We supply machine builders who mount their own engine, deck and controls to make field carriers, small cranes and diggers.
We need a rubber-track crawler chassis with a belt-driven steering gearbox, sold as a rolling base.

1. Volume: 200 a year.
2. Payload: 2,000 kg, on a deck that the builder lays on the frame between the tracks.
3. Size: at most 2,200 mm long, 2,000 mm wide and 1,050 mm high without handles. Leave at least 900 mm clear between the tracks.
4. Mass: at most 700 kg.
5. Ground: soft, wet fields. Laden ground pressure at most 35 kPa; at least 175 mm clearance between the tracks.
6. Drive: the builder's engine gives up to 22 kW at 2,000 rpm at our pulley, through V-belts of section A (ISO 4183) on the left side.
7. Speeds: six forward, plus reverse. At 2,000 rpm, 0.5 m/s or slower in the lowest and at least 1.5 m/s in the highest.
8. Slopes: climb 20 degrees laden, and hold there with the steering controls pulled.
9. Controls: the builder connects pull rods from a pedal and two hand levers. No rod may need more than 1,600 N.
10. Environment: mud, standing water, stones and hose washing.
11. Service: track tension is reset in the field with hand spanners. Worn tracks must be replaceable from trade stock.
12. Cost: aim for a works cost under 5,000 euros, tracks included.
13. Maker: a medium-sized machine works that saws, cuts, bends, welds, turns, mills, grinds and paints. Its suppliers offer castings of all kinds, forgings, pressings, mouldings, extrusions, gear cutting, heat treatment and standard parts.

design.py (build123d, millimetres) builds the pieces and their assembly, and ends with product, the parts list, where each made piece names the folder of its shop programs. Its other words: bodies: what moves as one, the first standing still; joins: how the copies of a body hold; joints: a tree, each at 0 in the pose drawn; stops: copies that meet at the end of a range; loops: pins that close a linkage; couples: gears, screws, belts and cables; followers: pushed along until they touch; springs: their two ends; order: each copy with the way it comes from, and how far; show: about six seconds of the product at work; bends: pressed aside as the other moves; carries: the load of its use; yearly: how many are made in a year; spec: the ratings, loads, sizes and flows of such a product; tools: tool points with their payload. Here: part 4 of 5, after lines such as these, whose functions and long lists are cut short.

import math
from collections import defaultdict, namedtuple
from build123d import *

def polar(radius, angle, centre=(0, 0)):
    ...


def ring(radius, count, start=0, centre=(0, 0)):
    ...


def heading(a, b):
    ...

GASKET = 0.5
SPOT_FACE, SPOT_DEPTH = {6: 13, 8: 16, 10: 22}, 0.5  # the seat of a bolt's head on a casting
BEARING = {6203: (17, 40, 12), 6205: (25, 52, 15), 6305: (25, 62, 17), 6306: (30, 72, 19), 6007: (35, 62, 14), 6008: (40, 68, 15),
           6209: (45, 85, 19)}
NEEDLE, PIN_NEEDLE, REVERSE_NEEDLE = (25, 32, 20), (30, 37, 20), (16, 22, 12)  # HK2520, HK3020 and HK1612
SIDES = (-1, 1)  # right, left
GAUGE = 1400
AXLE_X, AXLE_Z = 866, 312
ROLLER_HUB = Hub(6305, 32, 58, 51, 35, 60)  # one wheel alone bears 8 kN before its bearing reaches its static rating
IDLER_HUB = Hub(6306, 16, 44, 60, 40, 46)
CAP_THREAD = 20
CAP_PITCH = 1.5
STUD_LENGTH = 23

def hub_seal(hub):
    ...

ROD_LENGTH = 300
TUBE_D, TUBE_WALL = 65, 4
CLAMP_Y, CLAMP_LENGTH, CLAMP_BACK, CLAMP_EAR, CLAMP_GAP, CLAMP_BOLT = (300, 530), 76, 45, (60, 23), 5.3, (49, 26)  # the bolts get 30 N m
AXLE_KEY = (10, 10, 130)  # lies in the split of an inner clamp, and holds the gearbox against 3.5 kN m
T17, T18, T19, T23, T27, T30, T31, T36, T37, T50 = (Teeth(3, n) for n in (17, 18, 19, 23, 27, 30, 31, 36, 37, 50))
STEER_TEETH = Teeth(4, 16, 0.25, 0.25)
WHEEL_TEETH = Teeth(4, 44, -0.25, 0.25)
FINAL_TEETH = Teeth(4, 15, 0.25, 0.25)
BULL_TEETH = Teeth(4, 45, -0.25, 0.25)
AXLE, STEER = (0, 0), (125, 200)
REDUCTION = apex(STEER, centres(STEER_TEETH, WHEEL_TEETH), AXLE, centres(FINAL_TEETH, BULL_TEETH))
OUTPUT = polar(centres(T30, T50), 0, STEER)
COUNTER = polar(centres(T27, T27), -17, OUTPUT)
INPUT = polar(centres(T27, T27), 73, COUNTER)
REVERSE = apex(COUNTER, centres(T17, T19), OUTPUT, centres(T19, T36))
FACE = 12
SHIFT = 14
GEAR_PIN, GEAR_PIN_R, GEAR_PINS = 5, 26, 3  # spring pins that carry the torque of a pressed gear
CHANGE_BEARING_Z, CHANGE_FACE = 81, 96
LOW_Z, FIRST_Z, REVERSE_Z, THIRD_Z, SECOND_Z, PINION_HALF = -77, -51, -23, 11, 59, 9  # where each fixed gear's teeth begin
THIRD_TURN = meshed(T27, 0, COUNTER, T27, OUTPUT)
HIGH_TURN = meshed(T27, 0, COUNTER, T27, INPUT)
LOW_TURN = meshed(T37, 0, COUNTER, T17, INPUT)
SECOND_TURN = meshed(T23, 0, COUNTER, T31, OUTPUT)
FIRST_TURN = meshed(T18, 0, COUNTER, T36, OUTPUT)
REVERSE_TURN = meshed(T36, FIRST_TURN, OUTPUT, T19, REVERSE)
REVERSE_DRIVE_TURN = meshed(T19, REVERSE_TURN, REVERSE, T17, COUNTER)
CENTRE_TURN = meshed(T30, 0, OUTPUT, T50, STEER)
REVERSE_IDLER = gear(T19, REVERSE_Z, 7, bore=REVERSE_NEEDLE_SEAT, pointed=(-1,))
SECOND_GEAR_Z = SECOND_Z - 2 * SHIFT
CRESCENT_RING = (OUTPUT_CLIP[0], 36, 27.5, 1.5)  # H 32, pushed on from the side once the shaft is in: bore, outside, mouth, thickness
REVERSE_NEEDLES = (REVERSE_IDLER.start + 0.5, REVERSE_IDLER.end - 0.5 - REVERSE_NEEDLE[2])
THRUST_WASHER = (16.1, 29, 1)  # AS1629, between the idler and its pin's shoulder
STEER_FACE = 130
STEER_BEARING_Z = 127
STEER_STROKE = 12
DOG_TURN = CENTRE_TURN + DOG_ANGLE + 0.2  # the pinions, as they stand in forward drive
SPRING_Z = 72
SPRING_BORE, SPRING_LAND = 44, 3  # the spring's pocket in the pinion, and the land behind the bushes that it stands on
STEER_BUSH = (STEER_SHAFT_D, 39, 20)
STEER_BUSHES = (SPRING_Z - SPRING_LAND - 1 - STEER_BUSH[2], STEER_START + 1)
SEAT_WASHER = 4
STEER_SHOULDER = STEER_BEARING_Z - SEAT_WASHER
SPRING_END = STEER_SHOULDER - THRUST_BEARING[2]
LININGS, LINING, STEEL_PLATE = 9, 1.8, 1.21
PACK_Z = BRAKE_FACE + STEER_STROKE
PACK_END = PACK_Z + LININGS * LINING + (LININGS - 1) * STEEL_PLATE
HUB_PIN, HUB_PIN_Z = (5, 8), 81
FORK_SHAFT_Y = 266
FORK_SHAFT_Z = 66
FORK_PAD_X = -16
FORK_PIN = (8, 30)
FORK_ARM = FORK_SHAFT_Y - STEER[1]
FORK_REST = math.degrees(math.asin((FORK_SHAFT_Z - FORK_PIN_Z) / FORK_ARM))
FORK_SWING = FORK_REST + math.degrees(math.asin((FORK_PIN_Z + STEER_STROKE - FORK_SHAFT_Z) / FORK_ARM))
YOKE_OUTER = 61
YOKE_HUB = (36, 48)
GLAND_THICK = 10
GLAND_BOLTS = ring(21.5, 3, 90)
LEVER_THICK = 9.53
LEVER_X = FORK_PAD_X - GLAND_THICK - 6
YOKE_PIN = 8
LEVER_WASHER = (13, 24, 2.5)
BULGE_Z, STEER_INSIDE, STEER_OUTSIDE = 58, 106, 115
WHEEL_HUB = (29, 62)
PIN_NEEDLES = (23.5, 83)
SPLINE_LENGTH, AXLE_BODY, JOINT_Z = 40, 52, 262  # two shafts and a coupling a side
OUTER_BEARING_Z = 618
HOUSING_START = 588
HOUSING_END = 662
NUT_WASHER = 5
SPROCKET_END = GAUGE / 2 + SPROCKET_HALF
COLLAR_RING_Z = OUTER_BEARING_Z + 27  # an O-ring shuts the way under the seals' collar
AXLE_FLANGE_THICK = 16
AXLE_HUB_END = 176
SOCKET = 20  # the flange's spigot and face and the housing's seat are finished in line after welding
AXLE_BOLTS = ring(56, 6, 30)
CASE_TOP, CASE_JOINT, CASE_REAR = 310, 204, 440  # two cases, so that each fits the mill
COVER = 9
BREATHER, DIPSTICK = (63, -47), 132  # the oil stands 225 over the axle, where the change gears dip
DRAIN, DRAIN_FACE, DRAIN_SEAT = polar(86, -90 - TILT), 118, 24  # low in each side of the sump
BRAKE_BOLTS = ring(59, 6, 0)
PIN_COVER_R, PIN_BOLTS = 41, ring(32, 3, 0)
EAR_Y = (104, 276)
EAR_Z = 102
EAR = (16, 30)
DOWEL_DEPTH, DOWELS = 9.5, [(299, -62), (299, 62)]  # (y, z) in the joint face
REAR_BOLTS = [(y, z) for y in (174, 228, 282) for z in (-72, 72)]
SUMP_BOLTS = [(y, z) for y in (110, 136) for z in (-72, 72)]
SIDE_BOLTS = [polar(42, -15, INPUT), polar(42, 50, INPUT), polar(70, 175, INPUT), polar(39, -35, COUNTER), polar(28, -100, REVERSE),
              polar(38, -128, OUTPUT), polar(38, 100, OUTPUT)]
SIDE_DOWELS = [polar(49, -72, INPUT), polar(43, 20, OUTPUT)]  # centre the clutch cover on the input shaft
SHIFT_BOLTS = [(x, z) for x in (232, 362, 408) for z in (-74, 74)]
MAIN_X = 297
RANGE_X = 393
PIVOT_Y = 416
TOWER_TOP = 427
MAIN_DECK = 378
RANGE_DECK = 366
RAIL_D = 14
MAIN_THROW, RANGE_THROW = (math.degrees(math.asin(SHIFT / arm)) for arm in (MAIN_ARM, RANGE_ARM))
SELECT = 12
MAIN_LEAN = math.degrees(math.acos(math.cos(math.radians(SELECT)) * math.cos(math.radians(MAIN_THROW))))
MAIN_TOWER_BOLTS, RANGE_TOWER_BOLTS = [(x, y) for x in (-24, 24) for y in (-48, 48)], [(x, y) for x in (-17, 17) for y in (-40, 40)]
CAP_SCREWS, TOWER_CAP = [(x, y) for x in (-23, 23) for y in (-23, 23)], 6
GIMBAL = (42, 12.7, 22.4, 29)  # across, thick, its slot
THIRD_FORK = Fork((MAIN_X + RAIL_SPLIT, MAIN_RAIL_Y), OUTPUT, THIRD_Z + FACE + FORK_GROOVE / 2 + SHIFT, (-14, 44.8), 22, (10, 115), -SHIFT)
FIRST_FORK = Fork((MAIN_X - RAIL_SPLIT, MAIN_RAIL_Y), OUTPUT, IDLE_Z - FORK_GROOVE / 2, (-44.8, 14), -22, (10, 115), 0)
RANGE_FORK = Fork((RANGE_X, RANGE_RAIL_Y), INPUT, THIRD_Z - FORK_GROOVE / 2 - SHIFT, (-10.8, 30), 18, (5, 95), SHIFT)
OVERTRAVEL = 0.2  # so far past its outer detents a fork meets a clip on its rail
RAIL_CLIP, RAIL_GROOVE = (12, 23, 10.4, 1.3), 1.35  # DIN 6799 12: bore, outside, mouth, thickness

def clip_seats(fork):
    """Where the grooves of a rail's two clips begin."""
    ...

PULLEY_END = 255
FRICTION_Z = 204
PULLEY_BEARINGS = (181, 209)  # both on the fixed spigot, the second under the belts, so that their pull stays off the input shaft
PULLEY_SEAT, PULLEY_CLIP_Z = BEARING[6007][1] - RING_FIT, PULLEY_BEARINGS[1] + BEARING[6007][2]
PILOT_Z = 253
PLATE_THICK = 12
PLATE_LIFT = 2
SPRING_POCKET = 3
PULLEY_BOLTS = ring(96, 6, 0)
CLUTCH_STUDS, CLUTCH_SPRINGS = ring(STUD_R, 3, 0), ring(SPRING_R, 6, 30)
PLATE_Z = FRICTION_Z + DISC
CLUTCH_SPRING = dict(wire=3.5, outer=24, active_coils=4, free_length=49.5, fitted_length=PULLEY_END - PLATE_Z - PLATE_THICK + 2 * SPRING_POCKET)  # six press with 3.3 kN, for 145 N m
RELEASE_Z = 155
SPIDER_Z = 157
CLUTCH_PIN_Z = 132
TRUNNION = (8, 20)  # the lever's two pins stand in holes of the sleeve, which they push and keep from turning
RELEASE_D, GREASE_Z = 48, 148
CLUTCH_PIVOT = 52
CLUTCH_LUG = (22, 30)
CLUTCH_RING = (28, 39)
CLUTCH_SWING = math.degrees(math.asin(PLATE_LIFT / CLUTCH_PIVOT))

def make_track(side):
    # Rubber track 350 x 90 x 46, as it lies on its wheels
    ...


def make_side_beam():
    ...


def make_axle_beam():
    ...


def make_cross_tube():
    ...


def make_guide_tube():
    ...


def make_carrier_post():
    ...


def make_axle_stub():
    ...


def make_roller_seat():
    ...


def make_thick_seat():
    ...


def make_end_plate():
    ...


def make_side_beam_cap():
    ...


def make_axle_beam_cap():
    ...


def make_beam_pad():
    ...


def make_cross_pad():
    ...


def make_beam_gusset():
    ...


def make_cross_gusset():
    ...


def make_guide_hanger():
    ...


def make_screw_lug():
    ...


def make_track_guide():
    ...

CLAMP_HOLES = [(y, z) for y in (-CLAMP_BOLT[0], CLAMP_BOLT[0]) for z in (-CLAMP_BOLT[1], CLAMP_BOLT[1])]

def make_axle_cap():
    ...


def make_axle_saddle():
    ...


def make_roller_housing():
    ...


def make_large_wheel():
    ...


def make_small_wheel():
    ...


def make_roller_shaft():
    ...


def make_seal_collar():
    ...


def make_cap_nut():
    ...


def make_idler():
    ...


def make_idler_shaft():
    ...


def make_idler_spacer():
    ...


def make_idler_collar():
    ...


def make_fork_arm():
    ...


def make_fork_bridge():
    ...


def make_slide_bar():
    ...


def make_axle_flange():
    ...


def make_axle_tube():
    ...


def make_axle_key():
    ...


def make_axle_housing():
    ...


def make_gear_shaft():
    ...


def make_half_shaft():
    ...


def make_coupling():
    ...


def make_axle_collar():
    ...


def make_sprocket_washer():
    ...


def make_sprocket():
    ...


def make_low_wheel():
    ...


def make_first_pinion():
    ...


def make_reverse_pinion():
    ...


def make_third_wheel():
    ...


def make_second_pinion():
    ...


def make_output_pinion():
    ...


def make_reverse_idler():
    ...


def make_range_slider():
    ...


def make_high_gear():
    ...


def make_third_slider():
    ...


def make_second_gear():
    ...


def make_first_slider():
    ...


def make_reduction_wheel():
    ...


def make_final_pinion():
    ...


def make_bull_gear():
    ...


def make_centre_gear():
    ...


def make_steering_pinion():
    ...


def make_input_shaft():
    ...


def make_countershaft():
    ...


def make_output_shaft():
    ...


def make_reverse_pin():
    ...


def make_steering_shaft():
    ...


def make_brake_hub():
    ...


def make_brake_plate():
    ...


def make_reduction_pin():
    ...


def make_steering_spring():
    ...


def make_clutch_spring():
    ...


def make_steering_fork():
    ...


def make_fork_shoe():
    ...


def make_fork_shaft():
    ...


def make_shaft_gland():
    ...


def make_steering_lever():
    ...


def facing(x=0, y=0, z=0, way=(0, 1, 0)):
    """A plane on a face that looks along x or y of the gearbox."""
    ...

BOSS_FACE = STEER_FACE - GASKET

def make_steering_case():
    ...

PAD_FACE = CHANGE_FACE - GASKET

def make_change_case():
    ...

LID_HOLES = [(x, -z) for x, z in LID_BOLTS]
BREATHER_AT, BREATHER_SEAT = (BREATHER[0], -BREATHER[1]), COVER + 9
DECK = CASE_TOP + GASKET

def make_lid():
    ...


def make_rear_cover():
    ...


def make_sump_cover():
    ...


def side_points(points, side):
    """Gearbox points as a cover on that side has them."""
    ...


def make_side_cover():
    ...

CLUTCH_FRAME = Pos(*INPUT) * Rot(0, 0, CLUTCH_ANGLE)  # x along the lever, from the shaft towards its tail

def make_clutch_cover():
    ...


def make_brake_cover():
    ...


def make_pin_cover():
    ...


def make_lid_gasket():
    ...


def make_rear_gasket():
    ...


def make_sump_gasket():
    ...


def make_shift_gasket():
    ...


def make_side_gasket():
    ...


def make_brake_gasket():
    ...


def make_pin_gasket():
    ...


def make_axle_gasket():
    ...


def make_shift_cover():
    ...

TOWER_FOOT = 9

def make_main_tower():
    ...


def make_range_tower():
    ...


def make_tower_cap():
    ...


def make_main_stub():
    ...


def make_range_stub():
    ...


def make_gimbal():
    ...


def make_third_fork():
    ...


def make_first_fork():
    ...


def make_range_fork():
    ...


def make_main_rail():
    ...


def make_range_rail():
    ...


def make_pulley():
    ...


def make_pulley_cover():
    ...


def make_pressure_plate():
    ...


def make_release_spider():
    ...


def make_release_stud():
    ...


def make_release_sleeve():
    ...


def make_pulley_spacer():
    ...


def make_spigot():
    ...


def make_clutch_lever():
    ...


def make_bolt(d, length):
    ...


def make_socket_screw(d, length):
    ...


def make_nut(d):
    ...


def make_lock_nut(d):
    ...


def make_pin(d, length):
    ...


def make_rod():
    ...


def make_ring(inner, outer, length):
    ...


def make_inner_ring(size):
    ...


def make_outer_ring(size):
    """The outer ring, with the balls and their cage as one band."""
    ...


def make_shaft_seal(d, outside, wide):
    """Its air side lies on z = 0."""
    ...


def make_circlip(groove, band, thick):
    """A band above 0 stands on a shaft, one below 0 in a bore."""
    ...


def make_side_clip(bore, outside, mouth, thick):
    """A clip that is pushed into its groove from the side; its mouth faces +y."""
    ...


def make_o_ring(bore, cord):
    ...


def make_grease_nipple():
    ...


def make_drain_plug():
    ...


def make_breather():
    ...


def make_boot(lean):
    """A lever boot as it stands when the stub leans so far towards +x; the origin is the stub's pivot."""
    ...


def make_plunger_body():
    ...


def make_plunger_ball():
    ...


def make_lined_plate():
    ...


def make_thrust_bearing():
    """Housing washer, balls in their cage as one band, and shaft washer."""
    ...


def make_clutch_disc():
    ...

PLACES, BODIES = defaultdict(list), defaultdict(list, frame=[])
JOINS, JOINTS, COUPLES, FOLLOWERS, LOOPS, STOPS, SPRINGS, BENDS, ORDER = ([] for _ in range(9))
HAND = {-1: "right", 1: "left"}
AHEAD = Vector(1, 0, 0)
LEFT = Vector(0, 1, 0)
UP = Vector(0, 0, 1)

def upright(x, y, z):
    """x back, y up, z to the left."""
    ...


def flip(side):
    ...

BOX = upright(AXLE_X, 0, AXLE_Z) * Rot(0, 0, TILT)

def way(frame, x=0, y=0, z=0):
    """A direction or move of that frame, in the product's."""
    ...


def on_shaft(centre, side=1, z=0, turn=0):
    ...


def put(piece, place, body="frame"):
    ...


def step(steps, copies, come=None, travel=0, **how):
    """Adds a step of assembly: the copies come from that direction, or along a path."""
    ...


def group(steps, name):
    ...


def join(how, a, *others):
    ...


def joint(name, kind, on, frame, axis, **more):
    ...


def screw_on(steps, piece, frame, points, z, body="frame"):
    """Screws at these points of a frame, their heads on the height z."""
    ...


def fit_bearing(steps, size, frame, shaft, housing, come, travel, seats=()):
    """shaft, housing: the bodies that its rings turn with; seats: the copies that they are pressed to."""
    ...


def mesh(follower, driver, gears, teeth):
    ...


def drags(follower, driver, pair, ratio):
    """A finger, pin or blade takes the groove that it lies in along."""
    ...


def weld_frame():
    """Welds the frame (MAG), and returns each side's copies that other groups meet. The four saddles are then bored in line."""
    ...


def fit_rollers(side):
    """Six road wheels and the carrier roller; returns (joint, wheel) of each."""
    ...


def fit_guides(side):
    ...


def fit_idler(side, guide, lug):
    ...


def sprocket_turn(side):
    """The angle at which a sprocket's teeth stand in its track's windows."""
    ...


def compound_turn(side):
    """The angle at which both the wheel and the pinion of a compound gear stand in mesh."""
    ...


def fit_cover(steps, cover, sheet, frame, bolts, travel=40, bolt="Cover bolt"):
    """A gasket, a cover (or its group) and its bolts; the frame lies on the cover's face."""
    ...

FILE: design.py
def fit_final_drive(steps, case):
    """Bull gears and compound gears go in through the passage in the rear wall, and over the pin's boss."""
    stations = [REDUCTION, polar(8, heading(AXLE, REDUCTION), REDUCTION), (102, 210), (135, 196), (325, 196)]
    moves = [way(BOX, b[0] - a[0], b[1] - a[1]) for a, b in zip(stations, stations[1:])]
    through = lambda inward: [*moves[:2], inward, *moves[2:]]
    bulls, wheels = {}, {}
    for side in SIDES:
        name, out, frame = f"{HAND[side]} sprocket", LEFT * side, on_shaft(AXLE, side, turn=sprocket_turn(side))
        join("press", step(steps, put("Needle bearing 25", on_shaft(AXLE, side, BULGE_Z - NEEDLE[2])), out, 100), case)
        bulls[side] = step(steps, put("Bull gear", frame, name), path=[way(BOX, *REDUCTION), -out * 36, *through(-out * 46)])
        shaft = put("Gear shaft", frame, name)
        fit_bearing(steps, 6209, on_shaft(AXLE, side, STEER_INSIDE), name, "frame", out, 30, (shaft,))
        step(steps, shaft, out, 100)
        joint(name, "hinge", "frame", frame, LEFT)
    for side in SIDES:
        name, out = f"{HAND[side]} reduction", LEFT * side
        gears = group(steps, name)
        frame = on_shaft(REDUCTION, side, turn=compound_turn(side))
        pinion = step(gears, put("Final pinion", frame, name))
        wheels[side] = step(gears, put("Reduction wheel", frame, name), -out, 45)
        step(gears, put("Shaft circlip 60", frame * Pos(0, 0, WHEEL_HUB[0] - 2.05), name), -out, 15)
        join("press", pinion, *[step(gears, put("Needle bearing 30", frame * Pos(0, 0, z), name), out * end, 25)
                                for z, end in zip(PIN_NEEDLES, SIDES)])
        step(steps, "@" + name, path=through(-out * 42))
        joint(name, "hinge", "frame", frame, LEFT)
        mesh(f"{HAND[side]} sprocket", name, [bulls[side], pinion], (BULL_TEETH, FINAL_TEETH))
    step(steps, put("Reduction pin", on_shaft(REDUCTION)), LEFT, 260)
    for side in SIDES:
        fit_cover(steps, "Pin cover", "Pin gasket", on_shaft(REDUCTION, side, STEER_FACE), PIN_BOLTS)
    return wheels


def fit_steering(steps, wheels):
    frame = on_shaft(STEER, turn=CENTRE_TURN)
    centre = step(steps, put("Centre gear", frame, "steering shaft"), way(BOX, 1), 170)
    shaft = step(steps, put("Steering shaft", frame, "steering shaft"), LEFT, 260)
    join("press", centre, shaft)
    joint("steering shaft", "hinge", "frame", frame, LEFT)
    for side in SIDES:
        dogs, lever, out = f"{HAND[side]} steering clutch", f"{HAND[side]} steering lever", LEFT * side
        half, parts = on_shaft(STEER, side, turn=DOG_TURN), group(steps, dogs)
        pinion = step(parts, put("Steering pinion", half, dogs))
        join("press", pinion, *[step(parts, put("Steering bush", half * Pos(0, 0, z), dogs), -out, 65) for z in STEER_BUSHES])
        hub = step(parts, put("Brake hub", half, dogs), out, 40)
        join("press", pinion, hub)
        for end in SIDES:
            seat = half * Pos(0, 0, HUB_PIN_Z) * Rot(0, 90 * end, 0) * Pos(0, 0, SPRING_BORE / 2)
            join("press", step(parts, put("Hub pin", seat, dogs), way(seat, z=1), 25), pinion, hub)
        step(steps, "@" + dogs, out, 125)
        joint(dogs, "slide", "steering shaft", half, out, range=[0, STEER_STROKE])
        mesh(f"{HAND[side]} reduction", "steering shaft", [wheels[side], pinion], (WHEEL_TEETH, STEER_TEETH))
        # fork, shaft and lever
        pivot, parts, front = BOX * Pos(0, FORK_SHAFT_Y, side * FORK_SHAFT_Z) * Rot(side * FORK_REST, 0, 0), group(steps, lever), way(BOX, -1)
        fork = step(parts, put("Steering fork", pivot * Pos(STEER[0], 0), lever))
        # The shoe swivels on the fork's two pins, and so lies flat on the hub's flange; the full pull presses it with under 5 MPa
        slipper, seat = f"{HAND[side]} fork shoe", pivot * Pos(STEER[0], -FORK_ARM) * Rot(-side * FORK_REST, 0, 0)
        shoe = step(parts, put("Fork shoe", seat, slipper), way(pivot, y=-1), 60)
        join("press", fork, *[step(parts, put("Fork pin", seat * Rot(0, 90 * end, 0) * Pos(0, 0, YOKE_OUTER - FORK_PIN[1]), lever), -front * end, 35)
                              for end in SIDES])
        joint(slipper, "hinge", lever, seat, -front * side, range=[0, FORK_SWING])
        drags(slipper, dogs, [shoe, hub], FORK_SWING / STEER_STROKE)
        step(steps, "@" + lever, way(BOX, y=1), 130)
        axis, parts = pivot * Rot(0, 90, 0), group(steps, lever + " shaft")
        fork_shaft = step(parts, put("Fork shaft", axis, lever))
        step(parts, put("Fork shaft O-ring", axis * Pos(0, 0, FORK_PAD_X + 6.3), lever), -front, 220)
        step(parts, put("Shaft circlip 22", axis * Pos(0, 0, FORK_PAD_X - 1.25), lever), front, 50)
        step(steps, "@" + lever + " shaft", front, 225)
        join("press", step(steps, put("Yoke pin", pivot * Pos(STEER[0], -YOKE_HUB[0] / 2) * Rot(-90, 0, 0), lever), way(pivot, y=1), 65), fork,
             fork_shaft)
        pad = BOX * facing(FORK_PAD_X, FORK_SHAFT_Y, side * FORK_SHAFT_Z, (-1, 0, 0)).location
        step(steps, put("Shaft gland", pad), front, 50)
        screw_on(steps, "Screw M6x18", pad, GLAND_BOLTS, GLAND_THICK)
        step(steps, put("Steering lever", pivot * Pos(LEVER_X - LEVER_THICK / 2, 0) * Rot(0, -90 * side, 0), lever), front, 35)
        screw_on(steps, "Lever washer", axis * flip(-1), [(0, 0)], LEVER_THICK - LEVER_X, lever)
        screw_on(steps, "Lock nut M12", axis * flip(-1), [(0, 0)], LEVER_THICK - LEVER_X + LEVER_WASHER[2], lever)
        joint(lever, "hinge", "frame", pivot, front * side, range=[0, FORK_SWING])
        drags(dogs, lever, [hub, shoe], STEER_STROKE / FORK_SWING)
        # plates, spring, bearings and brake cover
        plates, first, linings = f"{HAND[side]} brake plates", f"{HAND[side]} first lining", []
        for k in range(LININGS):
            z = PACK_Z + k * (LINING + STEEL_PLATE)
            if k:
                step(steps, put("Brake plate", half * Pos(0, 0, z - STEEL_PLATE), plates), out, 70)
            linings.append(step(steps, put("Lined plate", on_shaft(STEER, side, z), "frame" if k else first), out, 70))
        joint(plates, "slide", dogs, half * Pos(0, 0, PACK_Z), -out, range=[0, STEER_STROKE])
        LOOPS.append({"between": ["frame", plates], "at": (half * Pos(0, 0, (PACK_Z + PACK_END) / 2)).position, "axis": LEFT})
        joint(first, "slide", "frame", half * Pos(0, 0, PACK_Z), -out, range=[0, STEER_STROKE])
        spring = step(steps, put("Steering spring", half * Pos(0, 0, SPRING_Z), "steering shaft"), out, 80)
        SPRINGS.append({"copy": spring, "from": [dogs, (half * Pos(0, 0, SPRING_Z)).position],
                        "to": ["steering shaft", (half * Pos(0, 0, SPRING_END)).position]})
        step(steps, put("Thrust bearing", half * Pos(0, 0, SPRING_END), "steering shaft"), out, 40)
        step(steps, put("Spring washer", half * Pos(0, 0, STEER_SHOULDER), "steering shaft"), out, 30)
        fit_bearing(steps, 6205, half * Pos(0, 0, STEER_BEARING_Z), "steering shaft", "frame", out, 25, (shaft,))
        fit_cover(steps, "Brake cover", "Brake gasket", on_shaft(STEER, side, STEER_FACE), BRAKE_BOLTS, 75)
        STOPS.extend([{"joint": dogs, "at": 0, "between": [pinion, centre]}, {"joint": dogs, "at": STEER_STROKE, "between": [hub, linings[0]]}])
    return centre


def fit_change_gears(steps, centre):
    """The range gears go in through the open top of the upper case, the others through its open front, and their shafts from the side."""
    parts, out = group(steps, "change box"), way(BOX, -260)
    case = step(parts, put("Change case", BOX))
    at = lambda centre, turn=0: on_shaft(centre, turn=turn)
    away = lambda mate, centre: way(BOX, *polar(8, heading(mate, centre)))

    def pair(name, small, large, centre, turns, z, path):
        both = group(parts, name)
        first, second = step(both, put(small, at(centre, turns[0]), name)), step(both, put(large, at(centre, turns[1]), name), LEFT, 20)
        join("press", first, second)
        for pin in step(both, [put("Gear pin", at(centre) * Pos(*p, z), name) for p in ring(GEAR_PIN_R, GEAR_PINS)], LEFT, 20):
            join("press", pin, first, second)
        step(parts, "@" + name, path=path)
        return first, second

    def run_through(piece, centre, body):
        shaft = step(parts, put(piece, at(centre), body), LEFT, 200)
        for side in SIDES:
            fit_bearing(parts, 6205, on_shaft(centre, side, CHANGE_BEARING_Z), body, "frame", LEFT * side,
                        210 if side > 0 and centre == INPUT else 20, (shaft,))
        if centre != INPUT:
            joint(body, "hinge", "frame", at(centre), LEFT)

    _, high = pair("range gears", "Range slider", "High gear", INPUT, (LOW_TURN, HIGH_TURN), THIRD_Z, [way(BOX, y=120)])
    run_through("Input shaft", INPUT, "input shaft")
    step(parts, put("Low wheel", at(COUNTER), "countershaft"), path=[LEFT * 8, out])
    step(parts, put("Second pinion", at(COUNTER), "countershaft"), path=[LEFT * -8, out])
    step(parts, put("First pinion", at(COUNTER), "countershaft"), path=[way(BOX, y=4), out])
    backer = step(parts, put("Reverse pinion", at(COUNTER, REVERSE_DRIVE_TURN), "countershaft"), path=[out])
    third = step(parts, put("Third wheel", at(COUNTER), "countershaft"), path=[away(INPUT, COUNTER), out])
    run_through("Countershaft", COUNTER, "countershaft")
    both = group(parts, "reverse idler")
    idler = step(both, put("Reverse idler", at(REVERSE, REVERSE_TURN), "reverse idler"))
    join("press", idler, *[step(both, put("Needle bearing 16", on_shaft(REVERSE, z=z), "reverse idler"), LEFT * end, 20)
                           for z, end in zip(REVERSE_NEEDLES, SIDES)])
    step(both, put("Thrust washer", on_shaft(REVERSE, z=REVERSE_IDLER.end), "reverse idler"), LEFT, 10)  # grease holds it until the pin is in
    step(parts, "@reverse idler", path=[away(COUNTER, REVERSE) * 0.8, way(BOX, -20), way(BOX, y=12), out])
    join("press", step(parts, put("Reverse pin", at(REVERSE)), LEFT, 160), case)
    joint("reverse idler", "hinge", "frame", at(REVERSE), LEFT)
    driven, _ = pair("third and second gears", "Third slider", "Second gear", OUTPUT, (THIRD_TURN, SECOND_TURN), SECOND_GEAR_Z,
                     [away(COUNTER, OUTPUT), out])
    step(parts, put("First slider", at(OUTPUT, FIRST_TURN), "first and reverse gear"), path=[out])
    pinion = step(parts, put("Output pinion", at(OUTPUT), "output shaft"), path=[out])
    run_through("Output shaft", OUTPUT, "output shaft")
    step(parts, [put("Crescent ring", on_shaft(OUTPUT, side, PINION_HALF, -90 * side), "output shaft") for side in SIDES], path=[out])
    mesh("countershaft", "pulley", [third, high], (T27, T27))
    mesh("reverse idler", "countershaft", [idler, backer], (T19, T17))
    mesh("output shaft", "countershaft", [driven, third], (T27, T27))
    mesh("steering shaft", "output shaft", [centre, pinion], (T50, T30))
    for y, z in DOWELS:
        join("press", step(parts, put("Dowel", BOX * facing(CASE_JOINT + 9, y, z, (-1, 0, 0)).location), way(BOX, -1), 20), case)
    join("press", case, *step(parts, [put("Dowel", on_shaft(p, z=PAD_FACE - 9)) for p in SIDE_DOWELS], LEFT, 20))
    step(steps, "@change box", way(BOX, 1), 40)  # on liquid sealant, so that the gears keep their distance
    for side in SIDES:
        bolts = [put("Bolt M10x30", BOX * facing(CASE_JOINT + EAR[0], y, side * EAR_Z, (1, 0, 0)).location) for y in EAR_Y]
        step(steps, bolts, path=[way(BOX, 32), LEFT * side * 100])


def fit_shift(steps):
    top, up, deck = BOX * facing(0, DECK).location, way(BOX, y=1), lambda x, y: BOX * facing(x, y).location
    parts, forks = group(steps, "shift cover"), {}
    cover = step(parts, put("Shift cover", top))
    for name, piece, rail_piece, fork, gears, shaft in (("third fork", "Third fork", "Main rail", THIRD_FORK, "third and second gears",
                                                         "output shaft"),
                                                       ("first fork", "First fork", "Main rail", FIRST_FORK, "first and reverse gear",
                                                        "output shaft"),
                                                       ("range fork", "Range fork", "Range rail", RANGE_FORK, "range gears", "input shaft")):
        frame, side = BOX * Pos(*fork.rail, fork.gate), 1 if fork.detent > 0 else -1
        forks[fork] = step(parts, put(piece, frame, name), -up, 70)
        bar = step(parts, put(rail_piece, on_shaft(fork.rail, side)), LEFT * side, 150)
        nose = frame * facing(0, RAIL_D / 2 + 0.1, fork.detent, (0, -1, 0)).location
        _, ball = step(parts, [put("Detent body", nose, name), put("Detent ball", nose, name + " detent")], up, 70)
        join("press", bar, cover)
        travel = [-SHIFT - OVERTRAVEL - fork.gate, SHIFT + OVERTRAVEL - fork.gate]
        for z, play, end in zip(clip_seats(fork), (RAIL_GROOVE - RAIL_CLIP[3], 0), travel[::side]):
            clip = step(parts, put("Rail clip", on_shaft(fork.rail, side, z + play, 90 - 90 * side)), -up, 60)
            STOPS.append({"joint": name, "at": end, "between": [forks[fork], clip]})
        neutral = {"after": {"main stub": MAIN_THROW}} if fork == FIRST_FORK else {}
        joint(name, "slide", "frame", frame, LEFT, range=travel, holds_by=[ball, bar], **neutral)
        joint(name + " detent", "slide", name, nose, up, range=[0, 1.5])
        joint(gears, "slide", shaft, on_shaft(fork.shaft), LEFT, range=travel)
        FOLLOWERS.append({"joint": name + " detent", "between": [ball, bar], "toward": -1})
    fit_cover(steps, "@shift cover", "Shift gasket", top, SHIFT_BOLTS, 130)
    # main stub: a gimbal lets it choose a fork and then slide it
    gimbal = deck(MAIN_X, PIVOT_Y) * Rot(0, -SELECT, 0)
    lean, parts = gimbal * Rot(MAIN_THROW, 0, 0), group(steps, "main tower")
    tower, both = step(parts, put("Main tower", deck(MAIN_X, MAIN_DECK))), group(parts, "main stub")
    main = step(both, put("Main stub", lean, "main stub"))
    cradle = step(both, put("Gimbal", gimbal, "gate"), way(lean, z=1), 100)
    join("press", step(both, put("Pin 6x40", gimbal * Rot(0, 90, 0) * Pos(0, 0, -20), "gate"), way(gimbal, 1), 45), cradle)
    step(parts, "@main stub", up, 80, turn={"at": gimbal.position, "axis": -LEFT, "angle": SELECT})
    for side in SIDES:
        join("press", step(parts, put("Dowel", deck(MAIN_X, PIVOT_Y) * Rot(-90 * side, 0, 0) * Pos(0, 0, GIMBAL[3] / 2 + 0.3)), -LEFT * side,
                           25), tower)
    step(steps, "@main tower", up, 30)  # towers and caps go on liquid sealant
    screw_on(steps, "Screw M6x18", deck(MAIN_X, MAIN_DECK), MAIN_TOWER_BOLTS, TOWER_FOOT - SPOT_DEPTH)
    # range stub
    tilt, parts = deck(RANGE_X, PIVOT_Y) * Rot(-RANGE_THROW, 0, 0), group(steps, "range tower")
    tower = step(parts, put("Range tower", deck(RANGE_X, RANGE_DECK)))
    second = step(parts, put("Range stub", tilt, "range stub"), up, 100, turn={"at": tilt.position, "axis": way(BOX, 1), "angle": RANGE_THROW})
    join("press", step(parts, put("Pin 6x60", deck(RANGE_X, PIVOT_Y) * Rot(0, 90, 0) * Pos(0, 0, -30)), way(BOX, 1), 65), tower)
    step(steps, "@range tower", up, 30)
    screw_on(steps, "Screw M6x18", deck(RANGE_X, RANGE_DECK), RANGE_TOWER_BOLTS, TOWER_FOOT)
    for x, frame, name, lever in ((MAIN_X, lean, "Main boot", main), (RANGE_X, tilt, "Range boot", second)):
        along, parts = way(frame, z=1), group(steps, name.lower())
        cap = step(parts, put("Tower cap", deck(x, TOWER_TOP)))
        boot = step(parts, put(name, Plane(frame.position, x_dir=along - up * along.dot(up), z_dir=up).location), up, 15)
        join("press", boot, cap)
        BENDS.append([boot, lever])
        step(steps, "@" + name.lower(), along, 100)
        for side in SIDES:
            screws = [put("Screw M6x16", deck(x, TOWER_TOP) * Pos(*p, TOWER_CAP - SPOT_DEPTH)) for p in CAP_SCREWS if p[1] * side > 0]
            step(steps, screws, path=[up * 20, -LEFT * side * 150])
    swing = lambda throw: [-throw * OVERTRAVEL / SHIFT, throw * (2 + OVERTRAVEL / SHIFT)]
    joint("gate", "hinge", "frame", gimbal, -LEFT, range=[0, 2 * SELECT], after={"main stub": MAIN_THROW}, holds_by="hand")
    joint("main stub", "hinge", "gate", gimbal, way(gimbal, -1), range=swing(MAIN_THROW), holds_by="hand")
    joint("range stub", "hinge", "frame", tilt, way(BOX, 1), range=swing(RANGE_THROW), holds_by="hand")
    drags("third fork", "main stub", [forks[THIRD_FORK], main], SHIFT / MAIN_THROW)
    drags("range fork", "range stub", [forks[RANGE_FORK], second], -SHIFT / RANGE_THROW)
    for name, fork, gears, collar in (("third fork", THIRD_FORK, "third and second gears", "Third slider-1"),
                                      ("first fork", FIRST_FORK, "first and reverse gear", "First slider-1"),
                                      ("range fork", RANGE_FORK, "range gears", "Range slider-1")):
        drags(gears, name, [collar, forks[fork]], 1)


def fit_clutch(steps):
    at, face, parts = lambda z=0: on_shaft(INPUT, z=z), BOX * Pos(0, 0, CHANGE_FACE), group(steps, "clutch cover")
    cover = step(parts, put("Clutch cover", face))
    spigot = step(parts, put("Spigot", at()), -LEFT, 115)
    join("press", spigot, cover, step(parts, put("Input seal", at(CHANGE_FACE + 9) * flip(-1)), -LEFT, 15))
    fit_cover(steps, "@clutch cover", "Side gasket", face, SIDE_BOLTS, 200, "Side bolt")
    arm = BOX * CLUTCH_FRAME * Pos(0, 0, CLUTCH_PIN_Z)
    lever, pivot = step(steps, put("Clutch lever", arm, "clutch lever"), LEFT, 160), arm * Pos(-CLUTCH_PIVOT, 0)
    join("press", step(steps, put("Pin 6x30", pivot * Rot(90, 0, 0) * Pos(0, 0, -CLUTCH_LUG[1] / 2)), way(arm, y=1), 35), cover)
    parts = group(steps, "release")
    collar = step(parts, put("Release sleeve", BOX * CLUTCH_FRAME, "release sleeve"))
    screw_on(parts, "Grease nipple", BOX * CLUTCH_FRAME * facing(z=GREASE_Z).location, [(0, 0)], RELEASE_D / 2, "release sleeve")
    spider = put("Release spider", at(SPIDER_Z), "pressure plate")
    fit_bearing(parts, 6008, at(RELEASE_Z), "release sleeve", "pressure plate", LEFT, 20, (collar, spider))
    step(parts, spider, LEFT, 20)
    step(steps, "@release", LEFT, 150)
    pins = [step(steps, put("Release pin", arm * Rot(-90 * side, 0, 0) * Pos(0, 0, CLUTCH_RING[1] - TRUNNION[1]), "clutch lever"),
                 way(arm, y=side), 25) for side in SIDES]
    join("press", lever, *pins)
    step(steps, put("Shaft circlip 35", at(PULLEY_BEARINGS[0] - 1.5)), LEFT, 100)
    pulley = step(steps, put("Pulley", at(), "pulley"), LEFT, 110)
    fit_bearing(steps, 6007, at(PULLEY_BEARINGS[0]), "frame", "pulley", LEFT, 105, (spigot, pulley))
    step(steps, put("Pulley spacer", at()), LEFT, 90)
    fit_bearing(steps, 6007, at(PULLEY_BEARINGS[1]), "frame", "pulley", LEFT, 80, (spigot, pulley))
    step(steps, put("Shaft circlip 35", at(PULLEY_CLIP_Z)), LEFT, 60)
    step(steps, put("Bore circlip 62", at(PULLEY_CLIP_Z + 0.15), "pulley"), LEFT, 60)
    lining = step(steps, put("Clutch disc", at(FRICTION_Z), "input shaft"), LEFT, 85)
    parts = group(steps, "pressure plate")
    plate = step(parts, put("Pressure plate", at(PLATE_Z), "pressure plate"))
    step(parts, [put("Release stud", at() * Pos(*p), "pressure plate") for p in CLUTCH_STUDS], -LEFT, 15)
    step(steps, "@pressure plate", LEFT, 140)
    for p in CLUTCH_STUDS:
        step(steps, put("Lock nut M8", at(SPIDER_Z) * Pos(*p) * flip(-1), "pressure plate"), path=[-LEFT * 11.5, way(BOX, *p) * 5])
    seats = [at(PLATE_Z + PLATE_THICK - SPRING_POCKET) * Pos(*p) for p in CLUTCH_SPRINGS]
    for spring, seat in zip(step(steps, [put("Clutch spring", seat, "pulley") for seat in seats], LEFT, 65), seats):
        SPRINGS.append({"copy": spring, "from": ["pressure plate", seat.position],
                        "to": ["pulley", (seat * Pos(0, 0, CLUTCH_SPRING["fitted_length"])).position]})
    parts = group(steps, "pulley cover")
    lid = step(parts, put("Pulley cover", at(PULLEY_END), "pulley"))
    fit_bearing(parts, 6203, at(PILOT_Z), "input shaft", "pulley", -LEFT, 20, (None, lid))
    step(steps, "@pulley cover", LEFT, 20)  # three long screws draw it down on the springs, and are then changed for its own
    screw_on(steps, "Screw M6x18", at(PULLEY_END), PULLEY_BOLTS, COVER - SPOT_DEPTH, "pulley")
    joint("pulley", "hinge", "frame", at(PULLEY_BEARINGS[0]), LEFT)
    joint("input shaft", "hinge", "pulley", at(PILOT_Z), LEFT, holds_by=[lining, plate],
          after={"clutch lever": CLUTCH_SWING, "range stub": RANGE_THROW})  # slips while the clutch is out
    joint("clutch lever", "hinge", "frame", pivot, way(arm, y=-1), range=[0, CLUTCH_SWING])
    joint("release sleeve", "slide", "frame", at(CLUTCH_PIN_Z), LEFT, range=[0, PLATE_LIFT])
    joint("pressure plate", "slide", "pulley", at(PLATE_Z), LEFT, range=[0, PLATE_LIFT])
    drags("release sleeve", "clutch lever", [collar, pins[0]], PLATE_LIFT / CLUTCH_SWING)
    LOOPS.append({"between": ["release sleeve", "pressure plate"], "at": at(RELEASE_Z + 7.5).position, "axis": LEFT})
    STOPS.append({"joint": "pressure plate", "at": 0, "between": [plate, lining]})


def fit_axle(steps, side):
    name, out, turning = f"{HAND[side]} sprocket", LEFT * side, on_shaft(AXLE, side, turn=sprocket_turn(side))
    at = lambda z: on_shaft(AXLE, side, z)
    step(steps, put("Coupling", turning * Pos(0, 0, JOINT_Z), name), out, 90)
    step(steps, put("Axle gasket", at(BOSS_FACE)), out, 190)
    parts = group(steps, f"{HAND[side]} axle")
    tube = step(parts, put("Axle tube", at(AXLE_HUB_END - SOCKET)))
    housing = step(parts, put("Axle housing", at(HOUSING_START)), out, SOCKET + 5)
    join("weld", tube, housing, step(parts, put("Axle flange", at(STEER_FACE)), -out, SOCKET + 5))
    for end in SIDES:
        key = put("Axle key", upright(AXLE_X + end * (TUBE_D + AXLE_KEY[0]) / 2, side * CLAMP_Y[0] - AXLE_KEY[2] / 2, AXLE_Z))
        join("weld", tube, step(parts, key, AHEAD * end, 30))  # where its ends stand out of the clamp
    shaft = step(parts, put("Half shaft", turning, name), out, 410)
    fit_bearing(parts, 6209, at(OUTER_BEARING_Z), name, "frame", out, 145, (shaft,))
    step(parts, put("Bore circlip 85", at(OUTER_BEARING_Z + 19)), out, 125)
    for z in (HOUSING_END - 10, HOUSING_END - 2):
        join("press", step(parts, put("Axle seal", at(z) * flip(-1)), out, 120), housing)
    step(parts, put("Collar O-ring", at(COLLAR_RING_Z + 1.3), name), out, 115)
    step(parts, put("Axle collar", at(OUTER_BEARING_Z + 19), name), out, 125)
    step(steps, f"@{HAND[side]} axle", out, 200)
    for p in AXLE_BOLTS:
        step(steps, put("Bolt M10x30", at(STEER_FACE) * Pos(*p, AXLE_FLANGE_THICK)), path=[out * 180, way(at(0), *p) * 8])
    sprocket = step(steps, put("Sprocket", turning * Pos(0, 0, GAUGE / 2), name), out, 85)
    step(steps, put("Sprocket washer", at(SPROCKET_END), name), out, 40)
    screw_on(steps, "Cap nut", turning, [(0, 0)], SPROCKET_END + NUT_WASHER, name)
    return sprocket, tube


def fit_drive():
    """Builds the gearbox and axle on the bench, lowers them into their saddles and clamps them."""
    steps = group(ORDER, "drive")
    case = step(steps, put("Steering case", BOX))
    fit_change_gears(steps, fit_steering(steps, fit_final_drive(steps, case)))
    right = BOX * flip(-1) * Pos(0, 0, CHANGE_FACE)
    step(steps, put("Side gasket", BOX * Pos(0, 0, -CHANGE_FACE)), -LEFT, 30)
    step(steps, put("Side cover", right), -LEFT, 30)
    screw_on(steps, "Side bolt", right, side_points(SIDE_BOLTS, -1), COVER - SPOT_DEPTH)
    fit_shift(steps)
    rear = BOX * facing(CASE_REAR + GASKET, 0, 0, (1, 0, 0)).location
    fit_cover(steps, "Sump cover", "Sump gasket", rear, SUMP_BOLTS)
    fit_cover(steps, "Rear cover", "Rear gasket", rear, REAR_BOLTS)
    fit_clutch(steps)
    top = BOX * facing(0, DECK).location
    fit_cover(steps, "Lid", "Lid gasket", top, LID_HOLES)
    screw_on(steps, "Sealing ring", top, [BREATHER_AT], BREATHER_SEAT)
    step(steps, put("Breather", top * Pos(*BREATHER_AT, BREATHER_SEAT + 1.5)), way(top, z=1), DIPSTICK + 10)
    axles = {}
    for side in SIDES:
        step(steps, put("Sealing ring", on_shaft(DRAIN, side, DRAIN_FACE)), LEFT * side, 10)
        screw_on(steps, "Drain plug", on_shaft(DRAIN, side), [(0, 0)], DRAIN_FACE + 1.5)
        axles[side] = fit_axle(steps, side)
    step(ORDER, "@drive", UP, 300)
    for side in SIDES:
        for y in CLAMP_Y:
            cap = Pos(AXLE_X, side * y, AXLE_Z)
            step(ORDER, put("Axle cap", cap), UP, 60)
            step(ORDER, [put("Clamp bolt", cap * Pos(*p, CLAMP_GAP + CLAMP_EAR[1] - SPOT_DEPTH)) for p in CLAMP_HOLES], UP, 60)
    return {side: axles[side][0] for side in SIDES}


def put_together():
    frame, riders = weld_frame(), {}
    for side in SIDES:
        riders[side] = fit_rollers(side)
        fit_guides(side)
        riders[side].append(fit_idler(side, *frame[side][1:]))
    sprockets = fit_drive()
    for side in SIDES:
        track = step(ORDER, put(f"{HAND[side].title()} track", Pos(0, side * GAUGE / 2, 0) * Rot(90, 0, 0)), in_place="wound")
        COUPLES.extend({"follows": name, "drive": f"{HAND[side]} sprocket", "between": [wheel, sprockets[side]], "belt": track}
                       for name, wheel in riders[side])


put_together()


def copies(name, piece):
    return [place * piece for place in PLACES[name]]


if __name__ == "__main__":
    assembly = Compound(children=[
        *copies("Side beam", make_side_beam()),  # Side beam
        *copies("Cross tube", make_cross_tube()),  # Cross tube
        *copies("Guide tube", make_guide_tube()),  # Guide tube
        *copies("Carrier post", make_carrier_post()),  # Carrier post
        *copies("Roller seat", make_roller_seat()),  # Roller seat
        *copies("Thick seat", make_thick_seat()),  # Thick seat
        *copies("End plate", make_end_plate()),  # End plate
        *copies("Side beam cap", make_side_beam_cap()),  # Side beam cap
        *copies("Axle beam cap", make_axle_beam_cap()),  # Axle beam cap
        *copies("Beam pad", make_beam_pad()),  # Beam pad
        *copies("Beam gusset", make_beam_gusset()),  # Beam gusset
        *copies("Cross gusset", make_cross_gusset()),  # Cross gusset
        *copies("Cross pad", make_cross_pad()),  # Cross pad
        *copies("Guide hanger", make_guide_hanger()),  # Guide hanger
        *copies("Screw lug", make_screw_lug()),  # Screw lug
        *copies("Fork arm", make_fork_arm()),  # Fork arm
        *copies("Fork bridge", make_fork_bridge()),  # Fork bridge
        *copies("Slide bar", make_slide_bar()),  # Slide bar
        *copies("Axle beam", make_axle_beam()),  # Axle beam
        *copies("Axle stub", make_axle_stub()),  # Axle stub
        *copies("Axle flange", make_axle_flange()),  # Axle flange
        *copies("Axle tube", make_axle_tube()),  # Axle tube
        *copies("Axle key", make_axle_key()),  # Axle key
        *copies("Axle housing", make_axle_housing()),  # Axle housing
        *copies("Axle saddle", make_axle_saddle()),  # Axle saddle
        *copies("Track guide", make_track_guide()),  # Track guide
        *copies("Roller housing", make_roller_housing()),  # Roller housing
        *copies("Large wheel", make_large_wheel()),  # Large wheel
        *copies("Small wheel", make_small_wheel()),  # Small wheel
        *copies("Idler", make_idler()),  # Idler
        *copies("Sprocket", make_sprocket()),  # Sprocket
        *copies("Axle cap", make_axle_cap()),  # Axle cap
        *copies("Shift cover", make_shift_cover()),  # Shift cover
        *copies("Main tower", make_main_tower()),  # Main tower
        *copies("Range tower", make_range_tower()),  # Range tower
        *copies("Clutch cover", make_clutch_cover()),  # Clutch cover
        *copies("Steering fork", make_steering_fork()),  # Steering fork
        *copies("Third fork", make_third_fork()),  # Third fork
        *copies("First fork", make_first_fork()),  # First fork
        *copies("Range fork", make_range_fork()),  # Range fork
        *copies("Roller shaft", make_roller_shaft()),  # Roller shaft
        *copies("Idler shaft", make_idler_shaft()),  # Idler shaft
        *copies("Seal collar", make_seal_collar()),  # Seal collar
        *copies("Idler collar", make_idler_collar()),  # Idler collar
        *copies("Axle collar", make_axle_collar()),  # Axle collar
        *copies("Main rail", make_main_rail()),  # Main rail
        *copies("Range rail", make_range_rail()),  # Range rail
        *copies("Spigot", make_spigot()),  # Spigot
        *copies("Release sleeve", make_release_sleeve()),  # Release sleeve
        *copies("Release stud", make_release_stud()),  # Release stud
        *copies("Pressure plate", make_pressure_plate()),  # Pressure plate
        *copies("Cap nut", make_cap_nut()),  # Cap nut
        *copies("Sprocket washer", make_sprocket_washer()),  # Sprocket washer
        *copies("Shaft gland", make_shaft_gland()),  # Shaft gland
        *copies("Main stub", make_main_stub()),  # Main stub
        *copies("Range stub", make_range_stub()),  # Range stub
        *copies("Idler spacer", make_idler_spacer()),  # Idler spacer
        *copies("Pulley spacer", make_pulley_spacer()),  # Pulley spacer
        *copies("Gimbal", make_gimbal()),  # Gimbal
        *copies("Steering lever", make_steering_lever()),  # Steering lever
        *copies("Clutch lever", make_clutch_lever()),  # Clutch lever
        *copies("Release spider", make_release_spider()),  # Release spider
        *copies("Half shaft", make_half_shaft()),  # Half shaft
        *copies("Coupling", make_coupling()),  # Coupling
        *copies("Fork shaft", make_fork_shaft()),  # Fork shaft
        *copies("Gear shaft", make_gear_shaft()),  # Gear shaft
        *copies("Input shaft", make_input_shaft()),  # Input shaft
        *copies("Countershaft", make_countershaft()),  # Countershaft
        *copies("Output shaft", make_output_shaft()),  # Output shaft
        *copies("Steering shaft", make_steering_shaft()),  # Steering shaft
        *copies("Reverse pin", make_reverse_pin()),  # Reverse pin
        *copies("Reduction pin", make_reduction_pin()),  # Reduction pin
        *copies("Range slider", make_range_slider()),  # Range slider
        *copies("High gear", make_high_gear()),  # High gear
        *copies("Low wheel", make_low_wheel()),  # Low wheel
        *copies("First pinion", make_first_pinion()),  # First pinion
        *copies("Reverse pinion", make_reverse_pinion()),  # Reverse pinion
        *copies("Third wheel", make_third_wheel()),  # Third wheel
        *copies("Second pinion", make_second_pinion()),  # Second pinion
        *copies("Reverse idler", make_reverse_idler()),  # Reverse idler
        *copies("Third slider", make_third_slider()),  # Third slider
        *copies("Second gear", make_second_gear()),  # Second gear
        *copies("First slider", make_first_slider()),  # First slider
        *copies("Output pinion", make_output_pinion()),  # Output pinion
        *copies("Centre gear", make_centre_gear()),  # Centre gear
        *copies("Steering pinion", make_steering_pinion()),  # Steering pinion
        *copies("Reduction wheel", make_reduction_wheel()),  # Reduction wheel
        *copies("Final pinion", make_final_pinion()),  # Final pinion
        *copies("Bull gear", make_bull_gear()),  # Bull gear
        *copies("Brake hub", make_brake_hub()),  # Brake hub
        *copies("Brake plate", make_brake_plate()),  # Brake plate
        *copies("Fork shoe", make_fork_shoe()),  # Fork shoe
        *copies("Steering spring", make_steering_spring()),  # Steering spring
        *copies("Clutch spring", make_clutch_spring()),  # Clutch spring
        *copies("Steering case", make_steering_case()),  # Steering case
        *copies("Change case", make_change_case()),  # Change case

        *copies("Lid", make_lid()),  # Lid
        *copies("Rear cover", make_rear_cover()),  # Rear cover
        *copies("Sump cover", make_sump_cover()),  # Sump cover
        *copies("Side cover", make_side_cover()),  # Side cover
        *copies("Brake cover", make_brake_cover()),  # Brake cover
        *copies("Pin cover", make_pin_cover()),  # Pin cover
        *copies("Tower cap", make_tower_cap()),  # Tower cap
        *copies("Pulley", make_pulley()),  # Pulley
        *copies("Pulley cover", make_pulley_cover()),  # Pulley cover
        *copies("Lid gasket", make_lid_gasket()),  # Lid gasket
        *copies("Rear gasket", make_rear_gasket()),  # Rear gasket
        *copies("Sump gasket", make_sump_gasket()),  # Sump gasket
        *copies("Shift gasket", make_shift_gasket()),  # Shift gasket
        *copies("Side gasket", make_side_gasket()),  # Side gasket
        *copies("Brake gasket", make_brake_gasket()),  # Brake gasket
        *copies("Pin gasket", make_pin_gasket()),  # Pin gasket
        *copies("Axle gasket", make_axle_gasket()),  # Axle gasket
        *copies("Right track", make_track(-1)),  # Right track
        *copies("Left track", make_track(1)),  # Left track
        *copies("Bearing 6203 inner ring", make_inner_ring(6203)),  # Bearing 6203 inner ring
        *copies("Bearing 6203 outer ring", make_outer_ring(6203)),  # Bearing 6203 outer ring
        *copies("Bearing 6205 inner ring", make_inner_ring(6205)),  # Bearing 6205 inner ring
        *copies("Bearing 6205 outer ring", make_outer_ring(6205)),  # Bearing 6205 outer ring
        *copies("Bearing 6305 inner ring", make_inner_ring(6305)),  # Bearing 6305 inner ring
        *copies("Bearing 6305 outer ring", make_outer_ring(6305)),  # Bearing 6305 outer ring
        *copies("Bearing 6306 inner ring", make_inner_ring(6306)),  # Bearing 6306 inner ring
        *copies("Bearing 6306 outer ring", make_outer_ring(6306)),  # Bearing 6306 outer ring
        *copies("Bearing 6007 inner ring", make_inner_ring(6007)),  # Bearing 6007 inner ring
        *copies("Bearing 6007 outer ring", make_outer_ring(6007)),  # Bearing 6007 outer ring
        *copies("Bearing 6008 inner ring", make_inner_ring(6008)),  # Bearing 6008 inner ring
        *copies("Bearing 6008 outer ring", make_outer_ring(6008)),  # Bearing 6008 outer ring
        *copies("Bearing 6209 inner ring", make_inner_ring(6209)),  # Bearing 6209 inner ring
        *copies("Bearing 6209 outer ring", make_outer_ring(6209)),  # Bearing 6209 outer ring
        *copies("Needle bearing 30", make_ring(*PIN_NEEDLE)),  # Needle bearing 30
        *copies("Needle bearing 25", make_ring(*NEEDLE)),  # Needle bearing 25
        *copies("Needle bearing 16", make_ring(*REVERSE_NEEDLE)),  # Needle bearing 16
        *copies("Thrust washer", make_ring(*THRUST_WASHER)),  # Thrust washer
        *copies("Steering bush", make_ring(*STEER_BUSH)),  # Steering bush
        *copies("Thrust bearing", make_thrust_bearing()),  # Thrust bearing
        *copies("Lined plate", make_lined_plate()),  # Lined plate
        *copies("Roller seal", make_shaft_seal(*hub_seal(ROLLER_HUB))),  # Roller seal
        *copies("Idler seal", make_shaft_seal(*hub_seal(IDLER_HUB))),  # Idler seal
        *copies("Axle seal", make_shaft_seal(55, 85, 8)),  # Axle seal
        *copies("Input seal", make_shaft_seal(25, 40, 7)),  # Input seal
        *copies("Fork shaft O-ring", make_o_ring(18, 2)),  # Fork shaft O-ring
        *copies("Collar O-ring", make_o_ring(41, 2)),  # Collar O-ring
        *copies("Main boot", make_boot(MAIN_LEAN)),  # Main boot
        *copies("Range boot", make_boot(RANGE_THROW)),  # Range boot
        *copies("Bore circlip 62", make_circlip(65, -5.5, 2)),  # Bore circlip 62
        *copies("Bore circlip 85", make_circlip(88.5, -7.2, 3)),  # Bore circlip 85
        *copies("Shaft circlip 22", make_circlip(21, 2.8, 1.2)),  # Shaft circlip 22
        *copies("Shaft circlip 60", make_circlip(57, 5.8, 2)),  # Shaft circlip 60
        *copies("Crescent ring", make_side_clip(*CRESCENT_RING)),  # Crescent ring
        *copies("Rail clip", make_side_clip(*RAIL_CLIP)),  # Rail clip
        *copies("Shaft circlip 35", make_circlip(33, 3.9, 1.5)),  # Shaft circlip 35
        *copies("Clutch disc", make_clutch_disc()),  # Clutch disc
        *copies("Detent body", make_plunger_body()),  # Detent body
        *copies("Detent ball", make_plunger_ball()),  # Detent ball
        *copies("Grease nipple", make_grease_nipple()),  # Grease nipple
        *copies("Drain plug", make_drain_plug()),  # Drain plug
        *copies("Sealing ring", make_ring(16.1, 20, 1.5)),  # Sealing ring
        *copies("Breather", make_breather()),  # Breather
        *copies("Yoke pin", make_ring(5, YOKE_PIN, YOKE_HUB[0])),  # Yoke pin
        *copies("Hub pin", make_ring(3.6, *HUB_PIN)),  # Hub pin
        *copies("Gear pin", make_ring(3, GEAR_PIN, FACE)),  # Gear pin
        *copies("Spring washer", make_ring(25, 40, SEAT_WASHER)),  # Spring washer
        *copies("Lever washer", make_ring(*LEVER_WASHER)),  # Lever washer
        *copies("Tension screw", make_rod()),  # Tension screw
        *copies("Housing screw", make_socket_screw(12, 30)),  # Housing screw
        *copies("Guide bolt", make_bolt(10, 100)),  # Guide bolt
        *copies("Clamp bolt", make_bolt(10, 45)),  # Clamp bolt
        *copies("Cover bolt", make_bolt(8, 20)),  # Cover bolt
        *copies("Side bolt", make_bolt(8, 18)),  # Side bolt
        *copies("Bolt M10x30", make_bolt(10, 30)),  # Bolt M10x30
        *copies("Screw M6x16", make_bolt(6, 16)),  # Screw M6x16
        *copies("Screw M6x18", make_bolt(6, 18)),  # Screw M6x18
        *copies("Lock nut M8", make_lock_nut(8)),  # Lock nut M8
        *copies("Lock nut M10", make_lock_nut(10)),  # Lock nut M10
        *copies("Lock nut M12", make_lock_nut(12)),  # Lock nut M12
        *copies("Nut M20", make_nut(20)),  # Nut M20
        *copies("Dowel", make_pin(6, 16)),  # Dowel
        *copies("Fork pin", make_pin(*FORK_PIN)),  # Fork pin
        *copies("Release pin", make_pin(*TRUNNION)),  # Release pin
        *copies("Pin 6x30", make_pin(6, 30)),  # Pin 6x30
        *copies("Pin 6x40", make_pin(6, 40)),  # Pin 6x40
        *copies("Pin 6x60", make_pin(6, 60)),  # Pin 6x60
    ])

BLACK, BLUE, BRIGHT = "black paint", "#0a64d2 paint", "steel"
S235 = "mild steel S235"
S355 = "structural steel S355"
C45 = "steel C45"
ALLOY = "alloy steel 42CrMo4"
GEAR_STEEL = "case-hardening steel 16MnCr5"
IRON = "cast iron"
DUCTILE = "ductile iron"
CAST_STEEL = "cast steel"
CARD = "card"


def made(material, finish, *names):
    return {name: {"folder": name.lower().replace(" ", "_"), "material": material, "finish": finish} for name in names}


def thread(male, d, pitch, start, end, at=(0, 0)):
    return {"male": male, "d": d, "pitch": pitch, "from": [*at, start], "to": [*at, end]}


def studs(shaft, both=True):
    end = shaft.outer[-1][1]
    return [thread(True, CAP_THREAD, CAP_PITCH, side * (end - STUD_LENGTH + 2), side * end) for side in SIDES[not both:]]


def bearing(size):
    sealed = "-2RS C3" * (size in (6203, 6007, 6008, 6306))  # those of the clutch and the idlers are greased for life, and their outer rings turn
    name = "BEARING 6205" if size == 6205 else "deep groove ball bearing {}{}, {} x {} x {}".format(size, sealed, *BEARING[size])
    return {f"Bearing {size} {which} ring": {"bought": name, "material": "bearing steel 100Cr6", "finish": BRIGHT} for which in ("inner", "outer")}


def seal(d, outside, wide):
    return {"bought": f"rotary shaft seal {d} x {outside} x {wide}, type AS, nbr", "material": "rubber", "finish": "black rubber"}


def dowel(d, length):
    return {"bought": f"hardened dowel pin {d} m6 x {length}, steel, ISO 8734", "material": "hardened steel", "finish": BRIGHT}


def spring_pin(d, length):
    return {"bought": f"slotted spring pin ISO 8752 {d} x {length}, heavy duty", "material": "spring steel", "finish": "oiled spring steel"}


def circlip(name):
    return {"bought": name, "material": "spring steel", "finish": "blackened spring steel", "flexible": True}


TRACK = {"bought": "rubber track 350 x 90 x 46, forged cores and steel cord", "material": "rubber", "finish": "#34373b rubber", "grams": 80000}
BOOT = {"bought": "gear lever boot for a 12 mm lever and a 34.5 mm neck", "material": "rubber NBR", "finish": "black rubber"}
DETENT = "ball plunger M8 x 16, slot, steel, heavy spring, 36 to 60 N"
# Screws in tapped holes, cap nuts, detents, release studs and tension screws go in with medium thread-locker.
PIECES = {
    **made(S355, BLACK, "Side beam", "Cross tube", "Guide tube", "Carrier post"),
    **made(S235, BLACK, "Roller seat", "Thick seat", "End plate", "Side beam cap", "Axle beam cap", "Beam pad", "Beam gusset", "Cross gusset",
           "Cross pad", "Guide hanger", "Screw lug", "Fork arm", "Fork bridge", "Slide bar"),
    **made(S355, BLUE, "Axle beam", "Axle stub", "Axle flange", "Axle tube", "Axle key", "Axle housing"),
    **made(CAST_STEEL, BLUE, "Axle saddle"),
    **made(DUCTILE, BLACK, "Track guide", "Roller housing", "Large wheel", "Small wheel", "Idler"),
    **made(ALLOY, BLUE, "Sprocket"),
    **made(DUCTILE, BLUE, "Axle cap", "Shift cover", "Main tower", "Range tower", "Clutch cover"),
    **made(DUCTILE, "cast iron", "Steering fork", "Third fork", "First fork", "Range fork", "Release sleeve"),
    **made(C45, BRIGHT, "Roller shaft", "Idler shaft", "Seal collar", "Idler collar", "Axle collar", "Main rail", "Range rail", "Spigot",
           "Release stud", "Pressure plate"),
    **made(C45, BLACK, "Cap nut"),
    **made(C45, BLUE, "Sprocket washer", "Shaft gland"),
    **made(ALLOY, BLUE, "Main stub", "Range stub"),
    **made(S235, BRIGHT, "Idler spacer", "Pulley spacer", "Gimbal"),
    **made(S355, BLUE, "Steering lever", "Clutch lever", "Release spider"),
    **made(ALLOY, BRIGHT, "Half shaft", "Coupling", "Fork shaft"),
    **made(GEAR_STEEL, BRIGHT, "Gear shaft", "Input shaft", "Countershaft", "Output shaft", "Steering shaft", "Reverse pin", "Reduction pin",
           "Range slider", "High gear", "Low wheel", "First pinion", "Reverse pinion", "Third wheel",
           "Second pinion", "Reverse idler", "Third slider", "Second gear", "First slider", "Output pinion", "Centre gear", "Steering pinion",
           "Reduction wheel", "Final pinion", "Bull gear", "Brake hub"),
    **made("phosphor bronze", "bronze", "Fork shoe"),
    **made("spring steel", "oiled spring steel", "Steering spring", "Clutch spring", "Brake plate"),
    **made(IRON, BLUE, "Steering case", "Change case", "Lid", "Rear cover", "Sump cover", "Side cover", "Brake cover", "Pin cover", "Tower cap",
           "Pulley", "Pulley cover"),
    **made(CARD, "grey card", "Lid gasket", "Rear gasket", "Sump gasket", "Shift gasket", "Side gasket", "Brake gasket", "Pin gasket", "Axle gasket"),
    "Right track": TRACK, "Left track": TRACK,
    **bearing(6203), **bearing(6205), **bearing(6305), **bearing(6306), **bearing(6007), **bearing(6008), **bearing(6209),
    "Needle bearing 30": {"bought": "drawn cup needle bearing HK3020, 30 x 37 x 20", "material": "bearing steel 100Cr6", "finish": BRIGHT,
                          "grams": 39},
    "Needle bearing 25": {"bought": "drawn cup needle bearing HK2520, 25 x 32 x 20", "material": "bearing steel 100Cr6", "finish": BRIGHT,
                          "grams": 33},
    "Needle bearing 16": {"bought": "drawn cup needle bearing HK1612, 16 x 22 x 12", "material": "bearing steel 100Cr6", "finish": BRIGHT,
                          "grams": 12},
    "Thrust washer": {"bought": "hardened thrust washer AS1629, 16 x 29 x 1", "material": "hardened steel", "finish": BRIGHT},
    "Steering bush": {"bought": "wrapped bronze bush 35 x 39 x 20", "material": "phosphor bronze", "finish": "bronze"},
    "Thrust bearing": {"bought": "thrust ball bearing 51106, 30 x 47 x 11", "material": "bearing steel 100Cr6", "finish": BRIGHT, "grams": 69},
    "Lined plate": {"bought": "wet friction plate 84 x 65 x 1.8, sintered bronze on steel, six outer lugs", "material": "sintered bronze",
                    "finish": "bronze"},
    "Roller seal": seal(*hub_seal(ROLLER_HUB)), "Idler seal": seal(*hub_seal(IDLER_HUB)), "Axle seal": seal(55, 85, 8), "Input seal": seal(25, 40, 7),
    "Fork shaft O-ring": {"bought": "ORING 18x2", "material": "rubber NBR"}, "Collar O-ring": {"bought": "ORING 41x2", "material": "rubber NBR"},
    "Main boot": BOOT, "Range boot": BOOT,
    "Bore circlip 62": circlip("bore circlip DIN 472 62 x 2, groove 65 x 2.15"),
    "Bore circlip 85": circlip("bore circlip DIN 472 85 x 3, groove 88.5 x 3.15"),
    "Shaft circlip 22": circlip("shaft circlip DIN 471 22 x 1.2, groove 21 x 1.3"),
    "Shaft circlip 60": circlip("shaft circlip DIN 471 60 x 2, groove 57 x 2.15"),
    "Crescent ring": circlip("crescent circlip H 32 x 1.5, groove 29.4 x 1.6"),
    "Rail clip": {"bought": "DIN6799 12", "finish": "blackened spring steel"},
    "Shaft circlip 35": circlip("shaft circlip DIN 471 35 x 1.5, groove 33 x 1.6"),
    "Clutch disc": {"bought": "lined clutch disc 142 x 8, offset hub of 17 splines", "material": "mild steel", "finish": "dark grey", "grams": 600},
    "Detent body": {"bought": DETENT, "material": "mild steel", "finish": "blackened steel", "grams": 4.79,
                    "threads": [thread(True, 8, 1.25, -16, 0)]},
    "Detent ball": {"bought": DETENT, "material": "hardened steel", "finish": "hardened steel", "grams": 0.372},
    "Grease nipple": {"bought": "straight lubricating nipple M6 with a 7 mm hexagon", "material": "zinc steel", "finish": "zinc steel", "grams": 3.1,
                      "threads": [thread(True, 6, 1, -5.5, 0)]},
    "Drain plug": {"bought": "screw plug DIN910 M16x1.5, steel, hexagon head 17", "material": S235, "finish": BLUE, "grams": 37.4,
                   "threads": [thread(True, 16, 1.5, -2.25, -12)]},
    "Sealing ring": {"bought": "copper sealing ring DIN 7603 16 x 20 x 1.5", "material": "copper", "finish": "copper"},
    "Breather": {"bought": "breather and filler plug M16x1.5 with dipstick", "material": S235, "finish": BLUE, "grams": 85,
                 "threads": [thread(True, 16, 1.5, -12, -1.5)]},
    "Yoke pin": spring_pin(YOKE_PIN, YOKE_HUB[0]), "Hub pin": spring_pin(*HUB_PIN), "Gear pin": spring_pin(GEAR_PIN, FACE),
    "Spring washer": {"bought": "washer DIN 1440 25 x 40 x 4", "material": S235, "finish": BRIGHT},
    "Lever washer": {"bought": "ISO7089 M12", "finish": BLUE},
    "Tension screw": {"bought": f"ROD M20x{ROD_LENGTH}", "finish": BLACK},
    "Housing screw": {"bought": "ISO4762 M12x30", "finish": BLACK},
    "Guide bolt": {"bought": "ISO4017 M10x100", "finish": BLACK},
    "Clamp bolt": {"bought": "ISO4017 M10x45", "finish": BLUE},
    "Cover bolt": {"bought": "ISO4017 M8x20", "finish": BLUE},
    "Side bolt": {"bought": "ISO4017 M8x18", "finish": BLUE}, "Bolt M10x30": {"bought": "ISO4017 M10x30", "finish": BLUE},
    "Screw M6x16": {"bought": "ISO4017 M6x16", "finish": BLUE}, "Screw M6x18": {"bought": "ISO4017 M6x18", "finish": BLUE},
    "Lock nut M8": {"bought": "ISO7040 M8", "finish": BLUE}, "Lock nut M10": {"bought": "ISO7040 M10", "finish": BLACK},
